Laboratories that inspect wafers and reference gratings with an atomic force microscope (AFM) can scan only a few tens of micrometres at a time. They need to bring any spot of a wafer under a fixed probe, scan it, and go back to the same spot days later. Manual and screw-driven tables creep, warm the sample and lose the place.

We want a 3-axis nanopositioning platform (x, y and yaw) with its AFM probe. It stands on a vibration-isolated table in a room at 19 to 21 °C that stays within 0.1 °C during a scan, beside a control rack that supplies power, dry air at 6 bar and vacuum. Operators load samples by hand from the front. Customers also bolt their own instruments beside the probe, on M6 threads at 25 mm.

We build about 10 a year. Our own shop mills, turns, assembles and tests. Regular suppliers do sheet work, castings, mouldings, optics, stone, glass, plating, springs, electronics and motion parts.

| Need | Target or limit |
|---|---|
| Reach | every point of a 100 mm wafer, 0.525 mm thick (SEMI M1) |
| Payload | 5 kg |
| Acceleration with full payload | at least 0.8 m/s² |
| Position reading | steps of 1 nm or finer |
| Drift between tip and sample | at most 0.5 µm per 0.1 °C |
| Probe lift for loading | at least 30 mm above the wafer |
| Footprint, without cables | at most 820 x 710 mm |
| Height | at most 600 mm |
| Mass | at most 300 kg |
| Runaway at full drive force | no damage to the platform |
| Transport | 0 to 40 °C |
| Instrument threads | M6 at 25 mm, on a vertical face |
| Cost of parts and labour, without rack | at most EUR 80,000 |

The designer's answer:

**What the wafer and the nanometre ask for**

The sample has to move inside a circle of 50 mm radius, and yaw has to be held, or a scan turns with position. A reading of 1 nm calls for light as the ruler. Drift is the hard target: 0.5 µm per 0.1 °C allows the whole loop from tip to sample only 5 µm/K.

**One floating slider instead of stacked stages**

Two crossed ball-guided stages would be cheap. But a guide that yaws by 50 µrad moves the wafer's rim by 50 mm x 50 µrad = 2.5 µm, and correcting that needs a third stage on top. Friction and the upper stage's cables add their own errors.

I use one slider that floats on air over a flat granite slab, and let the motors steer x, y and yaw together. The slab is then the only precise guide. Three bearings always find their plane; a fourth would have to be level with the others within a film of a few micrometres.

The slider is a triangle with bearings at its corners, 168 mm from the middle. Motors, mirrors and measuring heads lie on its three sides.

**Keeping heat and leads off the sample**

Coils on the slider would bring leads and heat with them: one coil of 3.2 ohms at 2.2 A makes 3.2 x 2.2² = 15.5 W. So the coils are screwed to the granite and the magnets move. Each motor has two coils, 180 mm long, under a row of six alternating poles. The coils lie 1.5 pole pitches apart, so sine and cosine currents give an even force. The magnets run 1.2 mm above them.

I estimate 5 N/A for a motor, or 11 N at the 2.2 A limit. Without turning the slider, the weakest direction gets 11 + 5.5 = 16.5 N and the strongest 0.866 x 22 = 19 N. The slider weighs about 11.5 kg, so with payload it reaches 16.5 N / 16.5 kg = 1.0 m/s².

**A slider that does not grow**

From the slider's middle to a mirror face is 140 mm. In aluminium that grows 3.2 µm/K, or 0.32 µm per 0.1 °C. With the 0.25 µm that the probe and table already use, the target is lost. Quartz glass grows 0.07 µm/K over the same length.

The cost aim decides how it is built. A single block with its mirrors polished on is scrapped by one bad face. I join two 14.9 mm plates without glue and bond on three separate mirror bars. Holes drilled through one plate are closed by the other, so no blind holes are cut in glass.

Fittings on the glass are mostly Invar. Each steel magnet yoke has only one screw, so it can grow freely on the quartz during transport.

**Air film and its load**

Each bearing is a 50 mm aluminium body with a porous graphite ring, 45 mm across with a 22 mm bore. Air at 6 bar feeds the ring, and vacuum in its middle preloads the film. With 5 kg at the table's rim, one bearing carries 113/3 + 50/3 x (1 + 2 x 70/168) = 68 N. The vacuum adds up to 38 N. Over 1,210 mm² that is about 0.9 bar, far below the supply. Each body tilts on a ball stud, whose fine thread sets level and magnet gap.

**Reading the position at the sample's height**

Three interferometer heads look at the three mirrors. The beams run 65 mm above the granite, level with the table top and 0.5 mm below the wafer's surface, so tilt hardly enters the reading. Two heads read length, and their beams cross under the tip. The rear head sends both its beams, 14 mm apart, to its moving mirror and reads yaw.

The light comes by fibre from the rack. A 200 mm laser behind the rear head would bring the depth to about 880 mm, past the limit of 710.

The head mounts are aluminium on purpose. The granite carries their screws outward by 1.6 to 1.9 µm/K, while the mounts grow inward by 1.6 µm/K towards the reference mirrors. Optical sensors that read the slider's edge give the start position. How closely they bring back a spot days later is still to be measured.

**Stopping a runaway**

Full force without turning, across the whole travel, gives 19 N x 0.104 m = 2 J. A polyurethane buffer on a post stands in the slider's bore and meets it at 52 mm, 2 mm beyond the working range. I estimate that it stops the slider in 3 mm. Behind it, acetal plates round the bearings act at 57 mm and limit yaw.

**Probe, bridge and stone**

A granite bridge on two pillars spans the slider. Its front carries an Invar plate with a 6 x 6 grid of M6 threads at 25 mm. The approach stage uses the middle of it; both outer columns stay free for the customer.

The stage has two size 9 ball guides and an upright micrometer actuator, which fits under the 600 mm limit. The actuator pushes up to 40 N against about 10 N, and lowers the probe 40 mm to a locked stop screw.

The base is 750 x 710 x 100 mm. At 200 mm thick it would weigh 154 kg more and bring the platform to 376 kg.

**Making ten a year**

At this number no mould or casting pays. Stone is sawn, milled with diamond and lapped. Metal blocks are milled in as few holdings as possible, with inside corners to suit the cutter. Round parts are turned. Covers, guards, lids and terminal plates are laser-cut from stock sheet. Stone and glass get bonded threaded bushes, sunk 0.5 mm so that parts seat on the lapped face.

Magnets, guides, actuator, piezo scanner, optics, home sensors, fittings and screws are bought from catalogues.

**Order of assembly**

1. Bond the bushes and fit the feet, then mount coils, acetal plates, terminals and buffer.
2. Build the slider on the bench: magnets, mirrors, deck, bearings, table. Lower it over the buffer.
3. Mount the heads. Aim them with the slider afloat, then close their lids.
4. Fit posts, bridge, probe plate, stage and probe, and last the covers.

**Check against the brief**

| Need | Verdict |
|---|---|
| Reach | met: 50 mm radius, buffer at 52 mm |
| Payload | met by calculation: about 0.9 bar in the worst film |
| Acceleration | 1.0 m/s² from an estimated motor constant; to be tested |
| Position reading | a fringe is 316 nm and must be divided by 316 or more; to be tested |
| Drift | about 0.25 µm per 0.1 °C at the wafer's rim from probe and table; stage, stone and height must be added, then tested |
| Probe lift | met: 40 mm |
| Footprint | 750 x 710 mm: width met, but the depth is on its limit, so the base needs a minus-only tolerance, and the covers, which have 0.8 mm of play round their screws, must end 2 mm inside its edges |
| Height | met: 509 mm to the actuator's top; its lead bends a little higher |
| Mass | met: 222 kg without cables |
| Runaway | to be tested, also with yaw: up to 33 N x 0.12 m x 0.68 rad = 2.7 J meets the acetal plates, so work out the ball studs first |
| Transport | open: the slider needs a lock, which isn't in the model yet; bonds to be tested at 0 and 40 °C |
| Instrument threads | met: M6 at 25 mm, 12 of them beside the stage |
| Cost | not costed, so parts and labour must be priced before release; stock plate and sheet, bonded mirrors and catalogue parts serve it |

**Trade-offs I accept**

- Carriage and probe body are aluminium. Their 44 mm between the guides and the scanner's screws grow 1.0 µm/K, and the scanner adds about 0.3 µm/K. Invar would cut the first, but is heavier and dearer.
- The brass table grows 1.2 µm/K between its centre and the wafer's far edge.
- The coils have no temperature sensors; only the amplifiers' current limit protects them. At 2.2 A it is above their steady 1.5 A, so the rack must also limit the current over time, or each coil needs a sensor.
- The slider is heavy for its motors, so acceleration has little in reserve; under 4 N/A it needs stronger motors.
- Without air the pads rest on the stone, and nobody may push the slider then. The rack must cut the motors when the air fails; that is still to be agreed with the buyer.

design.py (build123d, millimetres) builds the pieces and their assembly, and ends with product, the parts list, where each made piece names the folder of its shop programs. Its other words: bodies: what moves as one, the first standing still; joins: how the copies of a body hold; joints: a tree, each at 0 in the pose drawn; holds_by: the pair that keeps a setting, or hand, or load; lifts_off: kept on by its weight, or free to be pulled out; flexible: thin and springy; stops: copies that meet at the end of a range; order: each copy with the way it comes from, and how far; show: about six seconds of the product at work; carries: the load of its use; yearly: how many are made in a year; spec: the ratings, loads, sizes and flows of such a product; turn: leaves its place by turning; aside: pushed off its place meanwhile; harnesses: wires and cables with their ends, holds and runs, cut to length. Part 1 of 3:

FILE: design.py
"""Planar nanopositioning platform: a quartz slider floats on three air bearings over granite,
driven in x, y and yaw by three flat motors and measured by three laser interferometers."""
from math import asin, cos, degrees, radians, sin, sqrt, tan

from build123d import *


COS30, TAN30 = cos(radians(30)), tan(radians(30))
UP = (Align.CENTER, Align.CENTER, Align.MIN)
DOWN = (Align.CENTER, Align.CENTER, Align.MAX)

# Metric screws
PITCH = {2.5: 0.45, 3: 0.5, 4: 0.7, 5: 0.8, 6: 1, 8: 1.25, 12: 1.75}
TAP_DRILL = {2.5: 2.05, 3: 2.5, 4: 3.3, 5: 4.2, 6: 5, 8: 6.8, 12: 10.2}
CLEAR = {2.5: 2.9, 3: 3.4, 4: 4.5, 5: 5.5, 6: 6.6, 12: 14}
RELIEF = {6: (0.7, 2), 12: (1.2, 4)}  # depth and width behind a turned thread
CAP_HEAD = {2.5: 4.5, 3: 5.5, 4: 7, 6: 10, 12: 18}
COUNTERBORE = {3: (6.5, 4.5), 4: (8, 4.5), 6: (11, 6.5)}
SUNK_HEAD = 2.24  # ISO 10642 head, in screw diameters
# Closed bushes, bonded below the lapped faces. At 0.8, 3 and 15 Nm their screws load the epoxy with 3.5 MPa at most.
INSERT = {4: (8, 12, 8.5), 6: (12, 19, 13.5), 12: (20, 40, 24)}  # diameter, length, thread
INSERT_SINK = 0.5  # as much again is left under each for the epoxy
INSERT_DEPTH = {m: length + 2 * INSERT_SINK for m, (_, length, _) in INSERT.items()}
DOWEL_D, PRESS, RING_LUG_T = 4, 0.02, 0.8
GLUE = 0.1  # bond line

# Granite. The origin is the middle of the travel; heights named _H count from the track.
BASE_W, BASE_D, BASE_T, BASE_Y, BASE_EDGE = 750, 710, 100, 55, 2
FOOT_H, FEET = 30, [(-280, 290), (280, 290), (0, -220)]  # levelling feet, for a vibration-isolated table
TRACK = FOOT_H + BASE_T
SIDE_ANGLES, CORNER_ANGLES = (-30, 90, 210), (-90, 30, 150)
SIDES = [Pos(0, 0, TRACK) * Rot(0, 0, a) for a in SIDE_ANGLES]  # motors, mirrors, heads: x outward
CORNERS = [Pos(0, 0, TRACK) * Rot(0, 0, a) for a in CORNER_ANGLES]  # air bearings: x outward
BRIDGE_D, BRIDGE_T, BRIDGE_Y, BOLT_X = 100, 160, 155, 310
PILLAR_H, OPENING_TOP, OPENING_FOOT = 120, 213, 282
KNEE, SHOULDER, SHOULDER_X, SHOULDER_R, CREST_X, CREST_D = 55, 105, (240, 340), 15, 212, 45
CREST_INSERTS = [(x, (CREST_D - BRIDGE_D) / 2) for x in (-160, 160)]
BOLT_WASHER_T = 5

# Covers
POST_D, POST_H, POST_X, POST_STUD, POST_TAP = 20, 97, 342, 12, 12.5
COVER_T, COVER_GAP, COVER_CAP_T = 5, 4, 4
VEE, WINDOW_R, WINDOW_Y, TONGUE_X = 145, 135, -20, 215
FRONT_POSTS = [(s * x, y) for s in (1, -1) for x, y in ((132, -270), (POST_X, -270), (267, -87), (POST_X, 78))]
HOSE_POST = (60, 260)
REAR_POSTS = [(s * x, y) for s in (1, -1) for x, y in ((POST_X, 235), (POST_X, 375), HOSE_POST)]
HANGERS = [(s * 195, 130) for s in (1, -1)]  # under the bridge, they keep the rear cover off the moving studs
HANGER_H = PILLAR_H - POST_H - COVER_T
POSTS = FRONT_POSTS + REAR_POSTS

# Motors. The coils of a pair lie 1.5 pole pitches apart, a quarter period out of step.
MOTOR_R, COIL_L, COIL_W, COIL_H, COIL_BUILD, COIL_PITCH = 123, 180, 49.6, 10, 15.7, 50
CORE_L, CORE_W, CORE_R = COIL_L - 2 * (COIL_BUILD + GLUE), COIL_W - 2 * (COIL_BUILD + GLUE), 4
CORE_SCREWS = [(-38, 0), (38, 0)]
CORE_JIG_HOLES = [(-58, 0), (58, 0)]  # M4, for the jig that centres the coil while it is bonded
CORE_NOTCH = (9, 5)  # room for the joint of the inner wire end, which leaves under the winding as a 0.2 ribbon
COILS = [side * Pos(MOTOR_R, s * COIL_PITCH / 2) for side in SIDES for s in (-1, 1)]
POLE_PITCH, MAGNET_GAP = COIL_PITCH / 1.5, 1.2
# A motor gives 5 N/A: without turning, the slider gets 11 to 13 N at a steady 1.5 A, and 16 to 19 N at the amplifiers' limit of 2.2 A.
MAGNET, YOKE = (40, 25, 6), (40, 66, 5)  # three circuits to a motor; the yokes lie end to end and share the flux
YOKE_RIB = (8.2, 1)  # locates both magnets; its one screw lets the steel grow freely on the quartz

# Crescent stops and motor terminals
BEARING_R, CRESCENT_R, CRESCENT_T, CRESCENT_SIDE, CRESCENT_OUT = 168, 82, 6, 51, 196
CRESCENT_HORN = [(41, 106), (54, 77), (46, 66)]
CRESCENT_EAR, CRESCENT_SCREWS = (232, 68), [(-94, 0), (10, -109), (10, 109)]
TERMINAL_AT, TERMINAL_PLATE_T, TERMINAL_W, TERMINAL_PITCH, TERMINAL_ENTRY = (234, -102), 3, 26, 5, 7
TERMINAL_PLATE = [(-51, 50), (-2, 50), (10, 22), (46, 22), (46, -24), (-32, -24), (-32, 9), (-51, 9)]
TERMINAL_PLATE_SCREWS = [(-45, 16), (-45, 42), (-28, 44), (-9, 44)]
TERMINAL_SCREWS, CLAMP_X, CLAMP_SCREW_Y, CLAMP_T = [(0, -18.5), (0, 18.5)], 40, 9, 13
CLAMP_SCREWS = [(CLAMP_X, s * CLAMP_SCREW_Y) for s in (-1, 1)]
TERMINALS = [side * Pos(*TERMINAL_AT, CRESCENT_T + TERMINAL_PLATE_T) for side in SIDES]
MOTOR_CABLE_D = 7

# Slider
SLIDER_H = COIL_H + MAGNET_GAP + MAGNET[2] + YOKE[2]
SLIDER_SIDE, SLIDER_CORNER, NOTCH_W = 140, 198, 56
SLIDER_T = 14.9  # two polished 15 mm plates are silicate-bonded, with no glue line, into one slab
FIELD_R, TRAVEL = 50, 52  # radius that is measured, and radius at which the slider meets its buffer
# The buffer stands in the slider's bore, level with its centre of mass, and takes a runaway of 2 J in 3 mm
BUFFER_D, BUFFER_BORE, BUFFER_H, BUFFER_STRETCH = 24, 12, 29, 0.4
BUFFER_FOOT_D, BUFFER_FOOT_H, BUFFER_STUD = 30, 21, 20
SLIDER_BORE = 2 * TRAVEL + BUFFER_D
DECK_H = SLIDER_H + 2 * SLIDER_T
MIRROR = (32, 200, 20)
GUARD, GUARD_R, GUARD_HOLES = (37, 224, 2), 124.5, [(3, -88), (3, 88)]
DECK_T, DECK_SIDE, DECK_CORNER, DECK_BORE = 2, 105, 132, 164
DECK_SLOT_R, DECK_SLOT_Y, DECK_SLOT_W = 109, 11, 5
DECK_SCREWS = [(108, 0), (121, -43), (121, 43)]
TABLE_D, TABLE_T, TABLE_SCREW_R, TABLE_PAD_D, TABLE_RELIEF = 140, 13, 73, 12, 0.5
LUG_R, LUG_W, LUG_T, LUG_ROOT, LUG_JACK_R = 96, 20, 5, 80, 86
TABLE_GRID = [(x, y) for x in range(-60, 61, 20) for y in range(-60, 61, 20) if abs(x) < 60 and x * x + y * y < 64**2]
TABLE_TAP, TABLE_EARTH = 5, (-20, 60)
CLIP_SCREWS, CLIP_TURN, CLIP_BLOCK, CLIP_NOSE, CLIP_SINK = [(-62, -10), (62, -10)], 16, (22, 10, 6), 7, 3
LEAF_W, LEAF_T, LEAF_R, LEAF_ANGLE, LEAF_PRELOAD = 6, 0.3, 2, 15, 3
LEAF_ARCH, LEAF_FOOT, LEAF_END = 8, (25, 41), 58  # from the screw
SAMPLE_H = DECK_H + TABLE_T

# Air bearings: porous ring fed at 6 bar, with a vacuum pocket in its middle
SEAT, SEAT_X, SEAT_Y, SEAT_SCREWS = (38, 16, 10), 11, 37, (-2, 16)
CORNER_T, CORNER_W, CORNER_NOSE_X, CORNER_NOSE_R = 8, 90, -11, 28
CORNER_SCREWS = [(x, s * SEAT_Y) for x in SEAT_SCREWS for s in (-1, 1)]
CORNER_H = DECK_H + SEAT[2] + CORNER_T
PUCK_D, PUCK_LIFT, PUCK_H = 50, 1, 22
PAD_D, PAD_BORE, PAD_T = 45, 22, 6  # epoxy seals both rims down to the running face
CHAMBER_R, CHAMBER_W, CHAMBER_T = 17, 7, 1.5
PORT_H, AIRWAY_D, VACUUM_Y, BARB_L = 14.5, 2, -8.5, 7
BALL_D, SOCKET_D, NECK_D, STUD_M, STUD_TIP_D = 10, 10.2, 7, 10, 7
RETAINER_D, RETAINER_T, RETAINER_SLOT, RETAINER_SCREWS = 28, 1.5, 8, [(-9, 0), (9, 0)]
BALL_PLAY = 0.4  # the retainer never touches the seated ball, so the puck tilts freely
BALL_H = PUCK_H - BALL_PLAY - sqrt(BALL_D**2 - RETAINER_SLOT**2) / 2
SOCKET_H = BALL_H - BALL_D / 2 / sin(radians(59))  # point of the 118 degree seat
STUD_NECK_H, STUD_THREAD_H, STUD_H, STUD_SLOT = 28, (58, 80), 92, (1.5, 2)
CAGE = CRESCENT_R - PUCK_D / 2  # behind the buffer, the pucks would meet the crescents
# The crescents limit the yaw. A steady current in the coils squares the slider for the start; then the motors hold 60 arcsec.
YAW = 2 * degrees(asin(CAGE / 2 / BEARING_R))

# Air and vacuum lines
HOSE_D, HOSE_BORE, TEE, TEE_REACH, TEE_ANGLE = 3, 2, 7, 7.5, 17
SPIGOT_D, SPIGOT_BORE = 2.5, 1.5
LINES = {"Air": (1, 91, "blue"), "Vacuum": (-1, 99, "white")}  # hand, ring radius, colour
RING_H = DECK_H + DECK_T + TEE / 2
ELBOW_R, ELBOW_Y, ELBOW_L = SLIDER_SIDE + TEE / 2, 113, 13
HOSE_CLIP = 8
# The feed bows from the slider to a clip high on a post; it is too short to sag onto the track
HOSE_CLIPS = [Pos(-30, 136, TRACK + DECK_H + MIRROR[2] + GUARD[2] + HOSE_CLIP / 2) * Rot(0, 0, 135),
              Pos(-100, 195, TRACK + 83) * Rot(0, 0, 100),
              Pos(-60, 398, TRACK + HOSE_CLIP / 2) * Rot(0, 0, 90)]
POST_CLIP = Pos(-HOSE_POST[0], HOSE_POST[1], TRACK + 88) * Rot(0, 0, -110)

# Interferometer heads
# The aluminium mounts grow inward by as much as the granite carries them outward, so warmth leaves the references in place.
MOUNT_R, MOUNT_L, MOUNT_W, MOUNT_H, MOUNT_SINK = 218, 160, 76, 39, 9
MOUNT_SCREWS = [(x, s * y) for x, y in ((30, 22), (132, 26)) for s in (-1, 1)]
DUCT_W, DUCT_TOP, DUCT_UNDER = 12, (34, 104), 50  # the home sensor's fibre dives through the mount
# Optical home sensors read the slider's bare edge. It visits the sides in turn; the pair at the rear zeroes the yaw
ONE_LANE, TWO_LANES = (0,), (-11, 11)
SENSOR_LANES = [(i, y) for i, lanes in enumerate((ONE_LANE, TWO_LANES, ONE_LANE)) for y in lanes]
SENSOR_D, SENSOR_L, SENSOR_STANDOFF = 6, 40, 15
# A spring strip lies on each sensor. Its screws draw its ends down onto the mount, which limits its push to 300 N.
STRAP, STRAP_X, STRAP_SCREW_Y, STRAP_SINK, STRAP_BITE = (14, 21, 0.4), 11, 7, 1, 0.15
SENSOR_GROOVE = STRAP_SINK + SENSOR_D - STRAP_BITE
SENSOR_H = MOUNT_H - SENSOR_GROOVE + SENSOR_D / 2
HEAD_R, HEAD_L, HEAD_W, HEAD_T, HEAD_CORNER, LID_T, LID_SEAM = 318, 120, 72, 32, 8, 3, -44
# A head rocks on a rib under its nose. In its tail two set screws lift it (pitch) and two push on dowels (yaw),
# by 5 mrad a turn and up to 8 mrad each way; the three head screws lock it
HEAD_NOSE, HEAD_TAIL, HEAD_RIB, HEAD_HOLE = -50, 52, (3, 48, 1), 5
PITCH_SCREWS, PITCH_TAP = [(HEAD_TAIL, s * 18) for s in (-1, 1)], 10
YAW_DOWELS, DOWEL_SEAT, DOWEL_POCKET, YAW_SCREW_Z = [(HEAD_TAIL, s * 27) for s in (-1, 1)], 7, (6, 7), 3
HEAD_SCREWS, HEAD_SINK = [(HEAD_NOSE, -30), (HEAD_NOSE, 30), (HEAD_TAIL, 0)], 1
HEAD_H = MOUNT_H + HEAD_RIB[2]
LID_SCREWS = [(x, y) for x in (-38, 52) for y in (-27, 27)]
ROOM_X, ROOM_W, ROOM_FLOOR, ROOM_R = (-33, 42), 66, 10, 5.5
BEAM_Y, BEAM_Z, BEAM_HOLE, COLLIMATOR_D = 7, SAMPLE_H - HEAD_H, 5, 4
COLLIMATOR_X, FIBRE_D, FIBRE_TAP = 52, 3, 5.5  # the collimator lies inside, and a gland takes the pull on its fibre
CUBE, CUBE_X, LEDGE_X, LEDGE_W = 10, -18, -12, 24
BOARD_Z, BOARD_T, BOARD_SCREWS, BOSS_D = 13, 1.6, [(3, 14), (14, -18)], 7
BOARD = [(-26, -31.5), (22, -31.5), (22, 20), (-10, 20), (-10, -13.5), (-26, -13.5)]
PHOTODIODES = [(CUBE_X, -BEAM_Y - n * CUBE) for n in (1, 2)]
GLAND_AT, EARTH_AT, HEAD_CABLE_D = (9, 17), (-8, 6), 4.5
HEADS = [side * Pos(HEAD_R, 0, HEAD_H) for side in SIDES]
MOUNTS = [side * Pos(MOUNT_R, 0, MOUNT_H) for side in SIDES]
HOLDER_T, HOLDER_SCREWS = 32, [(5, 34), (16, 34)]
HOLDER = [(-9, -3), (-5, -3), (-5, 30), (21, 30), (21, 38), (-9, 38)]
# A sprung screw draws the reference mirror's plate against three fine screws, which aim it in pitch and yaw.
AIMING_SCREWS, AIMING_PITCH, DRAW_SCREW = [(1, -11), (1, 11), (20, 0)], 0.25, (7, 0)
MIRROR_PLATE, MIRROR_PLATE_X, MIRROR_PLATE_Y = (28, 30, 3), -4, 11

# Probe plate, approach stage and probe head; x to the right, z up, y into the bridge
PLATE_W, PLATE_T, PLATE_Z, PLATE_EDGE, GRID = 260, 15, TRACK + PILLAR_H + BRIDGE_T / 2, 1.5, 25
PLATE_Y = BRIDGE_Y - BRIDGE_D / 2
PLATE_SCREWS = [(x, y) for x in (-107, 107) for y in (-55, 55)]
PLATE_GRID = [(GRID * (i - 2.5), GRID * (j - 2.5)) for i in range(6) for j in range(6)]  # table holes M6 at 25
BED, BED_Z, BED_POCKET = (100, 80, 22), PLATE_Z - 1.5 * GRID, (60, 74, 9.5)
BED_SCREWS = [(x * 1.5 * GRID, y * GRID) for x in (-1, 1) for y in (-1, 1)]
BED_SPARES = [(x * 1.5 * GRID, 0) for x in (-1, 1)]
RAIL, RAIL_X, RAIL_HOLES = (9, 73, 6.5), 16, (-20, 0, 20)  # size 9 miniature guides
RAIL_LAND = (2 * RAIL_X - RAIL[0], 58, 1)  # both rails are pushed against it
RAIL_SCREWS = [(s * RAIL_X, y) for y in RAIL_HOLES for s in (-1, 1)]
RUNNER, RUNNER_TAP, RUNNER_HOLES = (20, 29, 10), 3, [(x, y) for x in (-7.5, 7.5) for y in (-5, 5)]
APPROACH, RETRACT = 40, 1
RUNNER_Y = (APPROACH - RETRACT) / 2
# The lower stop is a locked screw under a pin of the carriage. It is set so that the tip just reaches the sample
STOP_PIN_Y, STOP_Z = 10, 18
CARRIAGE = (62, BED[1] - 2 * RETRACT, 10)
CARRIAGE_TRIM = 4  # off its lower end, for the feed hoses to pass under
CARRIAGE_SCREWS = [(s * RAIL_X + x, RUNNER_Y + y) for s in (-1, 1) for x, y in RUNNER_HOLES]
BED_AT = Pos(0, PLATE_Y - PLATE_T, BED_Z) * Rot(90, 0, 0)
RAILS_AT = BED_AT * Pos(0, 0, BED[2] - BED_POCKET[2])
CARRIAGE_AT = RAILS_AT * Pos(0, 0, RUNNER[2])
ACTUATOR_Y = CARRIAGE_AT.position.Y - CARRIAGE[2] / 2
BRACKET_AT = Pos(0, ACTUATOR_Y, BED_Z + BED[1] / 2)
BRACKET_T, BRACKET_SCREWS, STEM_D, ROD_D = 18, [(-19, 21), (19, 21)], 9.5, 6
BRACKET = [(6, -10), (10, -6), (10, 15), (26, 15), (26, 27)]
ACTUATOR_L = 158
PROBE_AT = Pos(0, ACTUATOR_Y - CARRIAGE[2] / 2, 256)
PROBE_W, PROBE_D, PROBE_T, PROBE_CHIN, PROBE_TAPER = 54, 52, 44, 32, 16
PROBE_CHEEK, PROBE_SCREWS = (15, 30, 4), [(-21, 23), (21, 23)]  # the head comes off from the front
PROBE_ROOM, PROBE_ROOM_Y, PROBE_FLOOR = (34, 32, 5.5), -28, 14
SPIGOT_T, HOOD_SCREW_Z, HOOD_SCREW_TIP = 9, 39, 10  # the hood's spigot in the body
HOOD_T, HOOD_FLAT, HOOD_BROW, HOOD_NOTCH = 28, 18, 8, (10, 4, 4, 2.2)
SCANNER, SCANNER_Y, SCANNER_SCREWS = (26, 44, 12), -47.5, [(-9, -34), (9, -34)]
LEAD_D, LEAD_YS, LEAD_Z = 2, (-39, -34, -29), 30
LEAD_PITCH, LEAD_STANDOFF, ANCHOR_Z = 3, 3, TRACK + PILLAR_H + KNEE - 15
LEAD_CLIP = Pos(88, BRIDGE_Y + BRIDGE_D / 2 + LEAD_STANDOFF, ANCHOR_Z)  # on the back of the bridge
WAFER_D, WAFER_T = 100, 0.525  # SEMI M1
TIP_Y = -BEAM_Y / COS30  # where the two length beams cross
WAFER_PIN_D, WAFER_PIN_L, WAFER_PIN_H = 2, 6, 0.45  # lower than the wafer, which they centre under the tip


def polar(angle, x, y):
    """The point (x, y) turned about the origin."""
    a = radians(angle)
    return x * cos(a) - y * sin(a), x * sin(a) + y * cos(a)


def mirrored(half):
    """An outline from its right half."""
    return half + [(-x, y) for x, y in reversed(half)]


def clipped_triangle(side, corner):
    """Outline of the slider's family, by the distances of its sides and corners from the middle."""
    y = (side - corner / 2) / COS30
    return [polar(a, corner, s * y) for a in CORNER_ANGLES for s in (-1, 1)]


def on_crescent(x, y):
    """A point beside a motor, as seen from the crescent on its clockwise side."""
    x, y = polar(60, x, y)
    return x - BEARING_R, y


def spots(places, points):
    return [place * Pos(*p) for place in places for p in points]


def plan(places):
    return [(p.position.X, p.position.Y) for p in places]


BEARINGS = spots(CORNERS, [(BEARING_R, 0)])
CRESCENT_TAPS = [on_crescent(TERMINAL_AT[0] + x, TERMINAL_AT[1] + y) for x, y in TERMINAL_PLATE_SCREWS]
MOUNT_HEAD_TAPS = [(HEAD_R - MOUNT_R + x, y) for x, y in HEAD_SCREWS]
MOUNT_DOWELS = [(HEAD_R - MOUNT_R + x, y) for x, y in YAW_DOWELS]
HOLDER_TAPS = [(x, s * y) for x, y in HOLDER_SCREWS for s in (-1, 1)]
STRAP_SCREWS = [(0, -STRAP_SCREW_Y), (0, STRAP_SCREW_Y)]
YOKES = spots(SIDES, [(SLIDER_SIDE - YOKE[0] / 2, n * 2 * POLE_PITCH, SLIDER_H - YOKE[2]) for n in (-1, 0, 1)])
WAFER_PINS = [(x, y + TIP_Y) for x, y in (polar(a, (WAFER_D + WAFER_PIN_D) / 2, 0) for a in (-125, -55))]
HANGER_INSERTS = [(x, y - BRIDGE_Y) for x, y in HANGERS]
TABLE_SCREWS = [polar(a, TABLE_SCREW_R, 0) for a in CORNER_ANGLES]
TABLE_JACKS = [polar(a, LUG_JACK_R, 0) for a in CORNER_ANGLES]
DECK_HOLES = [polar(a, *p) for a in CORNER_ANGLES for p in DECK_SCREWS]
BASE_INSERTS = {4: plan(spots(BEARINGS, CRESCENT_SCREWS)),
                6: plan(spots(COILS, CORE_SCREWS) + spots(MOUNTS, MOUNT_SCREWS)) + POSTS,
                12: [(-BOLT_X, BRIDGE_Y), (BOLT_X, BRIDGE_Y), (0, 0)]}


# Holes. Each is sunk from the plane, or the height, that it is given.
def face_at(origin, normal):
    return Plane(origin, z_dir=normal)


def mouths(plane, points):
    plane = plane if isinstance(plane, Plane) else Plane.XY.offset(plane)
    return Locations(*spots([plane.location], points))


def drilled(plane, points, d, depth):
    with mouths(plane, points):
        Cylinder(d / 2, depth, align=DOWN, mode=Mode.SUBTRACT)


def tapped(plane, points, m, depth):
    """A blind thread, with the tap drill three pitches deeper."""
    drilled(plane, points, m, depth)
    drilled(plane, points, TAP_DRILL[m], depth + 3 * PITCH[m])


def insert_seats(plane, points, m):
    drilled(plane, points, INSERT[m][0] + 2 * GLUE, INSERT_DEPTH[m])


def counterbored(plane, points, m, through, sink=None):
    drilled(plane, points, CLEAR[m], through)
    drilled(plane, points, COUNTERBORE[m][0], sink or COUNTERBORE[m][1])


def countersunk(plane, points, m, through):
    drilled(plane, points, CLEAR[m], through)
    with mouths(plane, points):
        Cone(m / 2, SUNK_HEAD * m / 2, (SUNK_HEAD - 1) * m / 2, align=DOWN, mode=Mode.SUBTRACT)


HERE = [(0, 0)]


# Frame
def make_base():
    with BuildPart() as p:
        with Locations((0, BASE_Y)):
            Box(BASE_W, BASE_D, BASE_T, align=DOWN)
        chamfer(p.edges().filter_by(Axis.Z, reverse=True), BASE_EDGE)
        for m, points in BASE_INSERTS.items():
            insert_seats(0, points, m)
        insert_seats(INSERT_DEPTH[12] - BASE_T, FEET, 12)
    return p.part


def make_pillar():
    with BuildPart() as p:
        with BuildSketch(Plane.XZ):
            with Locations((-BOLT_X, 0)):
                Polygon((OPENING_FOOT, 0), (BASE_W / 2, 0), (BASE_W / 2, PILLAR_H), (OPENING_TOP, PILLAR_H), align=None)
        extrude(amount=BRIDGE_D / 2, both=True)
        drilled(PILLAR_H, HERE, CLEAR[12], PILLAR_H)
    return p.part


def make_bridge():
    with BuildPart() as p:
        with BuildSketch(Plane.XZ) as s:
            Polygon(*mirrored([(BASE_W / 2, 0), (BASE_W / 2, KNEE), (SHOULDER_X[1], SHOULDER),
                               (SHOULDER_X[0], SHOULDER), (CREST_X, BRIDGE_T)]), align=None)
            fillet([v for v in s.vertices() if abs(abs(v.X) - SHOULDER_X[0]) < 1], SHOULDER_R)
        extrude(amount=BRIDGE_D / 2, both=True)
        with BuildSketch(Plane.YZ):
            Polygon((BRIDGE_D / 2, KNEE), (BRIDGE_D / 2, BRIDGE_T), (CREST_D - BRIDGE_D / 2, BRIDGE_T), align=None)
        extrude(amount=BASE_W / 2, both=True, mode=Mode.SUBTRACT)
        drilled(SHOULDER, [(-BOLT_X, 0), (BOLT_X, 0)], CLEAR[12], SHOULDER)
        front = Plane((0, -BRIDGE_D / 2, BRIDGE_T / 2), (1, 0, 0), (0, -1, 0))
        for plane, points in ((front, PLATE_SCREWS), (BRIDGE_T, CREST_INSERTS), (INSERT_DEPTH[6], HANGER_INSERTS)):
            insert_seats(plane, points, 6)
    return p.part


def make_insert(m):
    d, length, thread_length = INSERT[m]
    with BuildPart() as p:
        with BuildSketch(Plane.XZ):
            Rectangle(d / 2, length, align=(Align.MIN, Align.MAX))
            with Locations((d / 2, -length / 2)):
                Rectangle(1, 2, mode=Mode.SUBTRACT)  # groove that keys it in the epoxy
        revolve(axis=Axis.Z)
        tapped(0, HERE, m, thread_length)
    return p.part


def stud_profile(m, length):
    """A threaded stud under z = 0, with its chamfer and relief."""
    r, depth, relief = m / 2, *RELIEF[m]
    return [(0, 0), (0, -length), (r - depth, -length), (r, depth - length), (r, -relief), (r - depth, -relief), (r - depth, 0)]


def make_post(height=POST_H):
    with BuildPart() as p:
        Cylinder(POST_D / 2, height, align=UP)
        with BuildSketch(Plane.XZ):
            Polygon(*stud_profile(6, POST_STUD), align=None)
        revolve(axis=Axis.Z)
        tapped(height, HERE, 5, POST_TAP)
    return p.part


def make_hanger():
    return make_post(HANGER_H)


def make_cover_cap():
    with BuildPart() as p:
        Cylinder(POST_D / 2, COVER_CAP_T, align=UP)
        chamfer(p.edges().sort_by(Axis.Z)[-1], 0.5)
        countersunk(COVER_CAP_T, HERE, 5, COVER_CAP_T)
    return p.part


def make_front_cover():
    front, back = BASE_Y - BASE_D / 2, PLATE_Y - COVER_GAP
    mouth = (VEE + back / 2) / COS30
    with BuildPart() as p:
        with BuildSketch() as s:
            Polygon((BASE_W / 2, front), (BASE_W / 2, back), (mouth, back), (0, -2 * VEE), (-mouth, back),
                    (-BASE_W / 2, back), (-BASE_W / 2, front), align=None)
            fillet([v for v in s.vertices() if abs(v.X) > 1], 8)
            fillet([v for v in s.vertices() if abs(v.X) < 1], WINDOW_R)
        extrude(amount=COVER_T)
        drilled(COVER_T, FRONT_POSTS, CLEAR[6], COVER_T)
    return p.part


def make_rear_cover():
    front, back, vee = BRIDGE_Y + BRIDGE_D / 2 + COVER_GAP, BASE_Y + BASE_D / 2, VEE - COVER_GAP
    with BuildPart() as p:
        with BuildSketch() as s:  # its tongue reaches under the bridge into the front cover's vee
            Polygon(*mirrored([(vee / COS30, 0), (TONGUE_X, 2 * (TONGUE_X * COS30 - vee)), (TONGUE_X, front),
                               (BASE_W / 2, front), (BASE_W / 2, back)]), align=None)
            fillet([v for v in s.vertices() if v.Y > 1], 8)
            with Locations((0, WINDOW_Y)):
                Circle(WINDOW_R, mode=Mode.SUBTRACT)
        extrude(amount=COVER_T)
        drilled(COVER_T, REAR_POSTS + HANGERS, CLEAR[6], COVER_T)
    return p.part


# Motors and stops
def make_coil():
    with BuildPart() as p:
        with BuildSketch():
            RectangleRounded(COIL_L, COIL_W, CORE_R + GLUE + COIL_BUILD)
            RectangleRounded(CORE_L + 2 * GLUE, CORE_W + 2 * GLUE, CORE_R + GLUE, mode=Mode.SUBTRACT)
        extrude(amount=COIL_H)
    return p.part


def core_blank():
    with BuildPart() as p:
        with BuildSketch():
            RectangleRounded(CORE_L, CORE_W, CORE_R)
        extrude(amount=COIL_H)
        counterbored(COIL_H, CORE_SCREWS, 6, COIL_H)
        drilled(COIL_H, CORE_JIG_HOLES, 4, COIL_H)
    return p.part


def core_notches():
    with BuildSketch() as s, GridLocations(CORE_L, 0, 2, 1):
        SlotOverall(2 * CORE_NOTCH[0], CORE_NOTCH[1])
    return s.sketch


def make_coil_core():
    with BuildPart() as p:
        add(core_blank())
        extrude(core_notches(), COIL_H, mode=Mode.SUBTRACT)
    return p.part


def make_yoke():
    with BuildPart() as p:
        with BuildSketch():
            RectangleRounded(*YOKE[:2], 1)
        extrude(amount=YOKE[2])
        Box(YOKE[0], *YOKE_RIB, align=DOWN)
        Hole(CLEAR[4] / 2)
    return p.part


def make_buffer_post():
    with BuildPart() as p:
        Cylinder((BUFFER_BORE + BUFFER_STRETCH) / 2, BUFFER_FOOT_H + BUFFER_H, align=UP)
        chamfer(p.edges().sort_by(Axis.Z)[-1], 1)
        Cylinder(BUFFER_FOOT_D / 2, BUFFER_FOOT_H, align=UP)
        with BuildSketch(Plane.XZ):
            Polygon(*stud_profile(12, BUFFER_STUD), align=None)
        revolve(axis=Axis.Z)
    return p.part


def make_buffer():
    with BuildPart() as p:
        Cylinder(BUFFER_D / 2, BUFFER_H, align=UP)
        Hole(BUFFER_BORE / 2)
    return p.part


def make_crescent():
    nose, heel = on_crescent(36, -CRESCENT_SIDE), on_crescent(CRESCENT_OUT, -CRESCENT_SIDE)
    ear_r, ear_y = CRESCENT_EAR
    ear = [on_crescent(ear_r, -CRESCENT_SIDE), on_crescent(ear_r, -ear_y), on_crescent(CRESCENT_OUT, -ear_y)]
    with BuildPart() as p:
        with BuildSketch():
            Polygon(*[(x, -y) for x, y in [nose, heel] + CRESCENT_HORN], *reversed([nose] + ear + CRESCENT_HORN), align=None)
            Circle(CRESCENT_R, mode=Mode.SUBTRACT)
        extrude(amount=CRESCENT_T)
        countersunk(CRESCENT_T, CRESCENT_SCREWS, 4, CRESCENT_T)
        drilled(CRESCENT_T, CRESCENT_TAPS, 2.5, CRESCENT_T)
    return p.part


def make_terminal_plate():
    with BuildPart() as p:
        with BuildSketch() as s:
            Polygon(*reversed(TERMINAL_PLATE), align=None)
            fillet(s.vertices(), 2)
        extrude(amount=TERMINAL_PLATE_T)
        countersunk(TERMINAL_PLATE_T, TERMINAL_PLATE_SCREWS, 2.5, TERMINAL_PLATE_T)
        drilled(TERMINAL_PLATE_T, TERMINAL_SCREWS + CLAMP_SCREWS, 3, TERMINAL_PLATE_T)
    return p.part


# Slider
def slider_plate(inserts):
    with BuildPart() as p:
        with BuildSketch():
            Polygon(*clipped_triangle(SLIDER_SIDE, SLIDER_CORNER), align=None)
            with PolarLocations(BEARING_R + NOTCH_W / 2, 3, CORNER_ANGLES[0]):
                SlotCenterToCenter(NOTCH_W, NOTCH_W, mode=Mode.SUBTRACT)
            Circle(SLIDER_BORE / 2, mode=Mode.SUBTRACT)
        extrude(amount=SLIDER_T)
        drilled(SLIDER_T, inserts, INSERT[4][0] + 2 * GLUE, SLIDER_T)
    return p.part


def make_slider_sole():
    return slider_plate(plan(YOKES))


def make_slider():
    return slider_plate(TABLE_SCREWS + DECK_HOLES)


def make_mirror():
    with BuildPart() as p:
        Box(*MIRROR, align=UP)
    return p.part


def make_mirror_guard():
    with BuildPart() as p:
        with BuildSketch():
            RectangleRounded(*GUARD[:2], 10)
        extrude(amount=GUARD[2])
        drilled(GUARD[2], GUARD_HOLES, 8, GUARD[2])
    return p.part


def make_deck():
    with BuildPart() as p:
        with BuildSketch() as s:
            Polygon(*clipped_triangle(DECK_SIDE, DECK_CORNER), align=None)
            fillet(s.vertices(), 5)
            Circle(DECK_BORE / 2, mode=Mode.SUBTRACT)
            with PolarLocations(DECK_CORNER, 3, CORNER_ANGLES[0]), GridLocations(0, 2 * DECK_SLOT_Y, 1, 2):
                RectangleRounded(2 * (DECK_CORNER - DECK_SLOT_R), DECK_SLOT_W, 1, mode=Mode.SUBTRACT)
        extrude(amount=DECK_T)
        drilled(DECK_T, DECK_HOLES, CLEAR[4], DECK_T)
    return p.part


def make_table():
    with BuildPart() as p:
        with BuildSketch(Plane.XY.offset(TABLE_RELIEF)) as s:
            Circle(TABLE_D / 2)
            with PolarLocations(LUG_R / 2, 3, CORNER_ANGLES[0]):
                SlotOverall(LUG_R, LUG_W)
            roots = [v for v in s.vertices() if abs(Vector(v).length - TABLE_D / 2) < 0.1 and abs(v.Y) > 1]
            fillet(roots, 8)
        extrude(amount=TABLE_T - TABLE_RELIEF)
        with BuildSketch():  # the air hose passes under the lugs, outside their jacking threads
            Circle(LUG_R + 1)
            Circle(LUG_ROOT, mode=Mode.SUBTRACT)
        extrude(amount=TABLE_T - LUG_T, mode=Mode.SUBTRACT)
        with Locations(*TABLE_SCREWS):  # it stands on three pads
            Cylinder(TABLE_PAD_D / 2, TABLE_RELIEF, align=UP)
        counterbored(TABLE_T, TABLE_SCREWS, 4, TABLE_T)
        drilled(TABLE_T, TABLE_JACKS, 3, LUG_T)
        tapped(TABLE_T, TABLE_GRID, 2.5, TABLE_TAP)
        tapped(TABLE_T, CLIP_SCREWS, 3, TABLE_TAP + 1)
        drilled(TABLE_T, WAFER_PINS, WAFER_PIN_D - PRESS, TABLE_T)
    return p.part


def make_clip_block():
    with BuildPart() as p:
        with BuildSketch(), Locations((CLIP_NOSE - CLIP_BLOCK[0] / 2, 0)):
            RectangleRounded(*CLIP_BLOCK[:2], 1.5)
        extrude(amount=CLIP_BLOCK[2])
        counterbored(CLIP_BLOCK[2], HERE, 3, CLIP_BLOCK[2], CLIP_SINK)
    return p.part


def leaf_line():
    """Middle line of a sample clip: a flat heel, an arch, a flat foot on the table and a tab to lift it by."""
    slope, z = tan(radians(LEAF_ANGLE)), LEAF_T / 2
    rise = (LEAF_FOOT[0] - LEAF_ARCH) / 2
    return [(CLIP_NOSE - CLIP_BLOCK[0], z), (LEAF_ARCH, z), (LEAF_ARCH + rise, z + rise * slope),
            (LEAF_FOOT[0], z), (LEAF_FOOT[1], z), (LEAF_END, z + (LEAF_END - LEAF_FOOT[1]) * slope)]


def make_clip_leaf():
    with BuildPart() as p:
        with BuildLine(Plane.XZ):
            FilletPolyline(*leaf_line(), radius=LEAF_R + LEAF_T / 2)
        with BuildSketch(Plane.YZ.offset(CLIP_NOSE - CLIP_BLOCK[0])):
            Rectangle(LEAF_W, LEAF_T, align=(Align.CENTER, Align.MIN))
        sweep()
        drilled(LEAF_T, HERE, CLEAR[3], LEAF_T)
    return p.part


# Air bearings
def make_corner_seat():
    with BuildPart() as p:
        with BuildSketch():
            RectangleRounded(*SEAT[:2], 3)
        extrude(amount=SEAT[2])
        drilled(SEAT[2], [(x - SEAT_X, 0) for x in SEAT_SCREWS], 4, SEAT[2])
    return p.part


def make_corner_plate():
    end, y = SLIDER_CORNER - BEARING_R, CORNER_W / 2
    with BuildPart() as p:
        with BuildSketch() as s:
            Polygon((end, -y), (end, y), (CORNER_NOSE_X, y), (CORNER_NOSE_X - y * TAN30, 0), (CORNER_NOSE_X, -y), align=None)
            with Locations((CORNER_NOSE_X, 0)):
                Circle(CORNER_NOSE_R)
            fillet([v for v in s.vertices() if 1 < abs(v.Y) < CORNER_NOSE_R], 8)
        extrude(amount=CORNER_T)
        counterbored(CORNER_T, CORNER_SCREWS, 4, CORNER_T)
        drilled(CORNER_T, HERE, STUD_M, CORNER_T)  # M10 x 1
    return p.part


def make_ball_stud():
    r, (low, high) = STUD_M / 2, STUD_THREAD_H
    with BuildPart() as p:
        with BuildSketch(Plane.XZ):
            Polygon((0, BALL_H), (NECK_D / 2, BALL_H), (NECK_D / 2, STUD_NECK_H), (r, STUD_NECK_H + r - NECK_D / 2),
                    (r, low - 2), (r - 0.7, low - 2), (r - 0.7, low), (r, low), (r, high - r + STUD_TIP_D / 2),
                    (STUD_TIP_D / 2, high), (STUD_TIP_D / 2, STUD_H - 1), (STUD_TIP_D / 2 - 1, STUD_H), (0, STUD_H), align=None)
        revolve(axis=Axis.Z)
        with Locations((0, 0, BALL_H)):
            Sphere(BALL_D / 2)
        with Locations((0, 0, STUD_H)):
            Box(STUD_M, *STUD_SLOT, align=DOWN, mode=Mode.SUBTRACT)
    return p.part


def make_bearing_body():
    r = SOCKET_D / 2
    with BuildPart() as p:
        with Locations((0, 0, PUCK_LIFT)):
            Cylinder(PUCK_D / 2, PUCK_H - PUCK_LIFT, align=UP)
        chamfer(p.edges().sort_by(Axis.Z)[-1], 1)
        with BuildSketch(Plane.XZ):
            Polygon((0, SOCKET_H), (r, SOCKET_H + r / tan(radians(59))), (r, PUCK_H), (0, PUCK_H), align=None)
            with Locations(((PAD_D + PAD_BORE) / 4, PAD_T / 2)):
                Rectangle((PAD_D - PAD_BORE) / 2 + GLUE, PAD_T)
            with Locations((CHAMBER_R, PAD_T)):
                Rectangle(CHAMBER_W, 2 * CHAMBER_T)
        revolve(axis=Axis.Z, mode=Mode.SUBTRACT)
        for s, y in ((1, CHAMBER_R), (-1, VACUUM_Y)):  # M3 ports to the chamber and to the vacuum pocket
            port = face_at((0, s * PUCK_D / 2, PORT_H), (0, s, 0))
            drilled(port, HERE, 3, 5)
            drilled(port, HERE, TAP_DRILL[3], PUCK_D / 2 - abs(y) + 1.5)
            drilled(PORT_H, [(0, y)], AIRWAY_D, PORT_H)
        tapped(PUCK_H, RETAINER_SCREWS, 3, 6)
    return p.part


def make_porous_pad():
    with BuildPart() as p:
        Cylinder(PAD_D / 2, PAD_T, align=UP)
        drilled(PAD_T, HERE, PAD_BORE, PAD_T)
    return p.part


def make_ball_retainer():
    with BuildPart() as p:
        with BuildSketch():
            Circle(RETAINER_D / 2)
            SlotCenterPoint((0, RETAINER_D / 2), (0, 0), RETAINER_SLOT, mode=Mode.SUBTRACT)
        extrude(amount=RETAINER_T)
        drilled(RETAINER_T, RETAINER_SCREWS, CLEAR[3], RETAINER_T)
    return p.part


# Interferometers
def mount_pockets(lanes):
    """Outlines of the upper ducts, the lower ducts, the sensors' grooves and the seat of their straps."""
    outlines = []
    for x0, x1, width in ((*DUCT_TOP, DUCT_W), (DUCT_UNDER, MOUNT_L + DUCT_W, DUCT_W), (-DUCT_W / 2, DUCT_TOP[0] + DUCT_W / 2, SENSOR_D + 0.1)):
        with BuildSketch() as s, Locations(*[((x0 + x1) / 2, y) for y in lanes]):
            SlotOverall(x1 - x0, width)
        outlines.append(s.sketch)
    with BuildSketch() as s, Locations((STRAP_X, 0)):
        RectangleRounded(STRAP[0] + 2, STRAP[1] + 2 * max(lanes) + 2, 2.5)
    return *outlines, s.sketch


def strap_taps(lanes):
    return [(STRAP_X, lane + y) for lane in lanes for _, y in STRAP_SCREWS]


def make_head_mount(lanes=ONE_LANE, taps=HOLDER_TAPS):
    upper, lower, grooves, seat = mount_pockets(lanes)
    with BuildPart() as p:
        Box(MOUNT_L, MOUNT_W, MOUNT_H, align=(Align.MIN, Align.CENTER, Align.MAX))
        fillet(p.edges().filter_by(Axis.Z).group_by(Axis.X)[-1], HEAD_CORNER)
        for outline, depth in ((upper, MOUNT_H / 2 + 1), (Pos(0, 0, -MOUNT_H / 2) * lower, MOUNT_H / 2), (grooves, SENSOR_GROOVE), (seat, STRAP_SINK)):
            extrude(outline, depth, (0, 0, -1), mode=Mode.SUBTRACT)
        counterbored(0, MOUNT_SCREWS, 6, MOUNT_H, MOUNT_SINK)
        tapped(0, MOUNT_HEAD_TAPS, 4, 11)
        tapped(0, strap_taps(lanes) + taps, 3, 9)
        drilled(0, MOUNT_DOWELS, DOWEL_D - PRESS, DOWEL_SEAT)
    return p.part


def make_yaw_mount():
    return make_head_mount(TWO_LANES, [])


def make_sensor_strap():
    with BuildPart() as p:
        with BuildSketch():
            RectangleRounded(*STRAP[:2], 2)
        extrude(amount=STRAP[2])
        drilled(STRAP[2], STRAP_SCREWS, CLEAR[3], STRAP[2])
    return p.part


def make_reference_holder():
    back, wall = Plane.YZ.offset(HOLDER[1][0]), HOLDER[1][0] - HOLDER[0][0]
    with BuildPart() as p:
        with BuildSketch() as s:
            Polygon(*HOLDER, align=None)
            fillet(s.vertices().sort_by_distance((*HOLDER[2], 0))[0], 7.5)
        extrude(amount=HOLDER_T / 2, both=True)
        drilled(HOLDER_T / 2, HOLDER_SCREWS, CLEAR[3], HOLDER_T)
        drilled(back, AIMING_SCREWS, 3, wall)
        drilled(back, [DRAW_SCREW], CLEAR[3], wall)
    return p.part


def make_mirror_plate():
    with BuildPart() as p:
        with BuildSketch(), Locations((MIRROR_PLATE_Y, 0)):
            RectangleRounded(*MIRROR_PLATE[:2], 1)
        extrude(amount=MIRROR_PLATE[2])
        drilled(MIRROR_PLATE[2], [DRAW_SCREW], 3, MIRROR_PLATE[2])
    return p.part


def head_room(ledge=False):
    with BuildSketch() as s:
        with Locations((ROOM_X[0], 0)):
            Rectangle(ROOM_X[1] - ROOM_X[0], ROOM_W, align=(Align.MIN, Align.CENTER))
            if ledge:  # the optics are cemented to it
                Rectangle(2 * (LEDGE_X - ROOM_X[0]), LEDGE_W, mode=Mode.SUBTRACT)
        fillet([v for v in s.vertices() if abs(v.X - LEDGE_X) > 1], ROOM_R)
    return s.sketch


def make_head_housing():
    rooms = [Pos(0, 0, BEAM_Z - CUBE / 2) * head_room(), Pos(0, 0, ROOM_FLOOR) * head_room(ledge=True)]
    with BuildPart() as p:
        with BuildSketch():
            RectangleRounded(HEAD_L, HEAD_W, HEAD_CORNER)
        extrude(amount=HEAD_T + LID_T)
        with Locations((LID_SEAM, 0, HEAD_T)):
            Box(HEAD_L, HEAD_W, LID_T, align=(Align.MIN, Align.CENTER, Align.MIN), mode=Mode.SUBTRACT)
        with Locations((HEAD_NOSE, 0)):
            Box(*HEAD_RIB, align=DOWN)
        for room in rooms:
            extrude(room, HEAD_T, (0, 0, 1), mode=Mode.SUBTRACT)
        with Locations(*BOARD_SCREWS):
            Cylinder(BOSS_D / 2, BOARD_Z, align=UP)
        tapped(BOARD_Z, BOARD_SCREWS, 3, 6)
        tapped(HEAD_T, LID_SCREWS, 2.5, 6)
        drilled(HEAD_T, HEAD_SCREWS, HEAD_HOLE, HEAD_T)
        drilled(HEAD_T + LID_T, HEAD_SCREWS, COUNTERBORE[4][0], LID_T + HEAD_SINK)
        drilled(HEAD_T, PITCH_SCREWS, CLEAR[3], HEAD_T - PITCH_TAP)
        drilled(PITCH_TAP, PITCH_SCREWS, 3, PITCH_TAP)
        drilled(DOWEL_POCKET[1], YAW_DOWELS, *DOWEL_POCKET)
        for s in (-1, 1):
            drilled(face_at((HEAD_TAIL, s * HEAD_W / 2, YAW_SCREW_Z), (0, s, 0)), HERE, 3, HEAD_W / 2 - YAW_DOWELS[1][1])
        rear, wall = Plane.YZ.offset(HEAD_L / 2), HEAD_L / 2 - ROOM_X[1]
        drilled(Plane.YZ.offset(ROOM_X[0]), [(-BEAM_Y, BEAM_Z), (BEAM_Y, BEAM_Z)], BEAM_HOLE, HEAD_L / 2)
        drilled(rear, [(-BEAM_Y, BEAM_Z)], COLLIMATOR_D, wall)
        tapped(rear, [(-BEAM_Y, BEAM_Z)], 6, FIBRE_TAP)
        drilled(rear, [GLAND_AT], 8, wall)
        tapped(rear, [EARTH_AT], 4, 8)
    return p.part


def make_head_lid():
    with BuildPart() as p:
        with BuildSketch():
            RectangleRounded(HEAD_L, HEAD_W, HEAD_CORNER)
            split(bisect_by=Plane.YZ.offset(LID_SEAM + 0.3))
        extrude(amount=LID_T)
        drilled(LID_T, HEAD_SCREWS[2:], COUNTERBORE[4][0], LID_T)
        countersunk(LID_T, LID_SCREWS, 2.5, LID_T)
    return p.part


def make_detector_board():
    with BuildPart() as p:
        with BuildSketch() as s:
            Polygon(*BOARD, align=None)
            fillet(s.vertices(), 1)
        extrude(amount=BOARD_T)
        drilled(BOARD_T, BOARD_SCREWS, 3.2, BOARD_T)
    return p.part


# Probe
def make_probe_plate():
    with BuildPart() as p:
        with BuildSketch():
            RectangleRounded(PLATE_W, BRIDGE_T, 6)
        extrude(amount=PLATE_T)
        chamfer(p.edges().group_by(Axis.Z)[-1], PLATE_EDGE)
        counterbored(PLATE_T, PLATE_SCREWS, 6, PLATE_T)
        drilled(PLATE_T, PLATE_GRID, 6, PLATE_T)
    return p.part


BED_TOP_TAPS = [(x, BED[1] / 2, BED_AT.position.Y - ACTUATOR_Y - y) for x, y in BRACKET_SCREWS]
CARRIAGE_PROBE_HOLES = [(x, PROBE_AT.position.Z + z - BED_Z) for x, z in PROBE_SCREWS]


def make_stage_bed():
    with BuildPart() as p:
        with BuildSketch():
            RectangleRounded(*BED[:2], 2)
        extrude(amount=BED[2])
        with BuildSketch(Plane.XY.offset(BED[2])):
            RectangleRounded(*BED_POCKET[:2], 3.5)
        extrude(amount=-BED_POCKET[2], mode=Mode.SUBTRACT)
        with BuildSketch(Plane.XY.offset(BED[2] - BED_POCKET[2])):
            RectangleRounded(*RAIL_LAND[:2], 2)
        extrude(amount=RAIL_LAND[2])
        drilled(Plane.XZ.offset(BED[1] / 2), [(0, STOP_Z)], 3, BED[1] / 2)
        counterbored(BED[2], BED_SCREWS, 6, BED[2])
        drilled(BED[2], BED_SPARES, CLEAR[6], BED[2])
        tapped(BED[2] - BED_POCKET[2], RAIL_SCREWS, 3, 6)
        for at in BED_TOP_TAPS:
            tapped(face_at(at, (0, 1, 0)), HERE, 4, 8)
    return p.part


def make_carriage():
    with BuildPart() as p:
        with BuildSketch(), Locations((0, CARRIAGE_TRIM / 2)):
            RectangleRounded(CARRIAGE[0], CARRIAGE[1] - CARRIAGE_TRIM, 2)
        extrude(amount=CARRIAGE[2])
        counterbored(CARRIAGE[2], CARRIAGE_SCREWS, 3, CARRIAGE[2])
        drilled(CARRIAGE[2], CARRIAGE_PROBE_HOLES, 4, CARRIAGE[2])
        drilled(CARRIAGE[2], [(0, STOP_PIN_Y)], DOWEL_D - PRESS, CARRIAGE[2])
        tapped(face_at((0, CARRIAGE[1] / 2, CARRIAGE[2] / 2), (0, 1, 0)), HERE, 4, 9)
    return p.part


def make_actuator_bracket():
    neck_x, neck_y = BRACKET[2]
    with BuildPart() as p:
        with BuildSketch() as s:
            Polygon(*mirrored(BRACKET), align=None)
            fillet([v for v in s.vertices() if abs(abs(v.X) - neck_x) + abs(v.Y - neck_y) < 1], 5.5)
        extrude(amount=BRACKET_T)
        drilled(BRACKET_T, HERE, STEM_D, BRACKET_T)  # seat for a 9.5 mm micrometer stem
        counterbored(BRACKET_T, BRACKET_SCREWS, 4, BRACKET_T)
        drilled(Plane.YZ.offset(neck_x), [(0, BRACKET_T / 2)], 4, neck_x)
    return p.part


def probe_cheeks():
    x, height, _ = PROBE_CHEEK
    with BuildSketch() as s:
        with Locations((0, height)), GridLocations(PROBE_W, 0, 2, 1):
            RectangleRounded(PROBE_W - 2 * x, height + 8, 5.5, align=(Align.CENTER, Align.MAX))
    return s.sketch


def make_probe_body():
    cheeks = Plane.XZ.offset(PROBE_D) * probe_cheeks()
    with BuildPart() as p:
        with BuildSketch(Plane.XZ):
            Polygon(*mirrored([(PROBE_CHIN / 2, 0), (PROBE_W / 2, PROBE_TAPER), (PROBE_W / 2, PROBE_T)]), align=None)
        extrude(amount=PROBE_D)
        extrude(cheeks, PROBE_CHEEK[2], (0, 1, 0), mode=Mode.SUBTRACT)
        with BuildSketch(Plane.XY.offset(PROBE_FLOOR)):
            with Locations((0, PROBE_ROOM_Y)):
                RectangleRounded(*PROBE_ROOM)
        extrude(amount=PROBE_T, mode=Mode.SUBTRACT)
        drilled(PROBE_FLOOR, SCANNER_SCREWS + [(0, y) for y in LEAD_YS], CLEAR[3], PROBE_FLOOR)
        drilled(Plane.YZ, [(y, LEAD_Z) for y in LEAD_YS], CLEAR[3], PROBE_W)
        drilled(Plane.XZ.offset(PROBE_D), [(0, HOOD_SCREW_Z)], 3, PROBE_D / 2)
        drilled(Plane.XZ.offset(PROBE_D), PROBE_SCREWS, CLEAR[4], PROBE_D)
    return p.part


def make_probe_hood():
    width, depth, floor, corner = HOOD_NOTCH
    with BuildPart() as p:
        with BuildSketch(Plane.YZ):
            Polygon((0, 0), (0, HOOD_T), (-HOOD_FLAT, HOOD_T), (-PROBE_D, HOOD_BROW), (-PROBE_D, 0), align=None)
        extrude(amount=PROBE_W / 2, both=True)
        with BuildSketch():
            with Locations((0, PROBE_ROOM_Y)):
                RectangleRounded(*PROBE_ROOM)
            offset(amount=-0.05)
        extrude(amount=-SPIGOT_T)
        with BuildSketch(Plane.XZ.offset(PROBE_D)):
            with Locations((0, floor + width / 2)):
                RectangleRounded(width, width, corner)
        extrude(amount=-depth, mode=Mode.SUBTRACT)
        drilled(Plane.XZ.offset(PROBE_D), [(0, HOOD_SCREW_Z - PROBE_T)], 3.1, HOOD_SCREW_TIP)
    return p.part


# Bought parts
def make_screw(m, length, head="cap"):
    with BuildPart() as p:
        Cylinder(m / 2, length, align=DOWN)
        if head == "cap":
            Cylinder(CAP_HEAD[m] / 2, m, align=UP)
            chamfer(p.edges().sort_by(Axis.Z)[-1], m / 10)
        elif head == "sunk":
            Cone(m / 2, SUNK_HEAD * m / 2, (SUNK_HEAD - 1) * m / 2, align=DOWN)
        with BuildSketch(Plane.XY.offset(m if head == "cap" else 0)):
            RegularPolygon({"cap": 0.41, "sunk": 0.31, "set": 0.25}[head] * m, 6, major_radius=False)
        extrude(amount=-m / 2, mode=Mode.SUBTRACT)
    return p.part


def make_round(*steps, bore=0):
    """A round part from (diameter, from z, to z) steps."""
    with BuildPart() as p:
        for d, low, high in steps:
            with Locations((0, 0, low)):
                Cylinder(d / 2, high - low, align=UP)
        if bore:
            Hole(bore / 2)
    return p.part


def make_hexagon(flats, height, bore, *steps):
    """A nut, or a fitting with round steps on its hexagon."""
    with BuildPart() as p:
        with BuildSketch():
            RegularPolygon(flats / 2, 6, major_radius=False)
        extrude(amount=height)
        for step in steps:
            add(make_round(step))
        if bore:
            Hole(bore / 2)
    return p.part


def make_connector(body, legs):
    """A tee or elbow for 3 mm hose: legs are (direction, reach) from where the passages meet."""
    with BuildPart() as p:
        with Locations((TEE / 2, 0)):
            Box(body, TEE, TEE, align=(Align.MAX, Align.CENTER, Align.CENTER))
        for d, mode in ((SPIGOT_D, Mode.ADD), (SPIGOT_BORE, Mode.SUBTRACT)):
            for direction, reach in legs:
                with Locations(face_at(Vector(direction) * reach, direction)):
                    Cylinder(d / 2, reach + HOSE_BORE, align=DOWN, mode=mode)
    return p.part


def make_terminal_block():
    with BuildPart() as p:
        Box(16, 44, 3, align=UP)
        Box(TERMINAL_W, 5 * TERMINAL_PITCH + 3, 12, align=UP)
        with GridLocations(0, TERMINAL_PITCH, 1, 5):
            Box(TERMINAL_W - 4, TERMINAL_PITCH - 0.8, 18, align=UP)
        with Locations((0, 0, 18)), GridLocations(11, TERMINAL_PITCH, 2, 5):
            Box(5, 2.4, 5, align=DOWN, mode=Mode.SUBTRACT)
        drilled(3, TERMINAL_SCREWS, CLEAR[3], 3)
    return p.part


def make_cable_clamp():
    with BuildPart() as p:
        Box(9, 2 * CLAMP_SCREW_Y + 8, CLAMP_T, align=UP)
        fillet(p.edges().filter_by(Axis.Z), 3)
        drilled(Plane.YZ.offset(5), [(0, CLAMP_T / 2)], MOTOR_CABLE_D, 10)
        drilled(CLAMP_T, [(0, -CLAMP_SCREW_Y), (0, CLAMP_SCREW_Y)], CLEAR[3], CLAMP_T)
    return p.part

def make_hose_clip():
    with BuildPart() as p:
        Box(6, HOSE_CLIP + 3, HOSE_CLIP)
        drilled(Plane.YZ.offset(3), HERE, 2 * HOSE_D, 6)
    return p.part


def make_lead_clip():
    with BuildPart() as p:
        Box(16, 2 * LEAD_STANDOFF, 10)
        drilled(5, [(n * LEAD_PITCH, 0) for n in (-1, 0, 1)], LEAD_D, 10)
    return p.part


def beside_post(d):
    """How far from a post's axis its clip holds something of that diameter."""
    return (POST_D + d) / 2 + 1


def make_post_clip(d):
    with BuildPart() as p:
        with BuildSketch():
            Circle(POST_D / 2 + 1)
            with Locations((0, -beside_post(d))):
                Rectangle(6, d + 2)
            Circle(POST_D / 2 - 0.02, mode=Mode.SUBTRACT)
            Rectangle(POST_D - 5, POST_D, align=(Align.CENTER, Align.MIN), mode=Mode.SUBTRACT)
        extrude(amount=d / 2 + 1, both=True)
        drilled(Plane.YZ.offset(5), [(-beside_post(d), 0)], d - 0.04, 10)
    return p.part


def make_prism():
    with BuildPart() as p:
        with BuildSketch():
            Polygon((-CUBE / 2, -CUBE / 2), (CUBE / 2, -CUBE / 2), (-CUBE / 2, CUBE / 2), align=None)
        extrude(amount=CUBE / 2, both=True)
    return p.part


def make_rail(play=0):
    with BuildPart() as p:
        with BuildSketch(Plane.XZ):
            Rectangle(RAIL[0] + 2 * play, RAIL[2] + play, align=(Align.CENTER, Align.MIN))
            with Locations((-RAIL[0] / 2, 4.5), (RAIL[0] / 2, 4.5)):
                Rectangle(2 - 2 * play, 1.6 - 2 * play, mode=Mode.SUBTRACT)
        extrude(amount=RAIL[1] / 2, both=True)
        if not play:
            drilled(RAIL[2], [(0, y) for y in RAIL_HOLES], 3.5, RAIL[2])
            drilled(RAIL[2], [(0, y) for y in RAIL_HOLES], 6, 3.5)
    return p.part


def make_runner():
    with BuildPart() as p:
        with Locations((0, 0, RUNNER[2])):
            Box(*RUNNER[:2], 8, align=DOWN)
        add(make_rail(0.02), mode=Mode.SUBTRACT)
        drilled(RUNNER[2], RUNNER_HOLES, 3, RUNNER_TAP)
    return p.part


def make_actuator():
    with BuildPart() as p:
        add(make_round((STEM_D - 0.02, 1 - BRACKET_T, 0), (13, 0, 78), (12, 78, 81), (14.5, 81, ACTUATOR_L - 8), (9, 81, ACTUATOR_L)))
        drilled(60, HERE, ROD_D + 0.05, 60 + BRACKET_T)
    return p.part
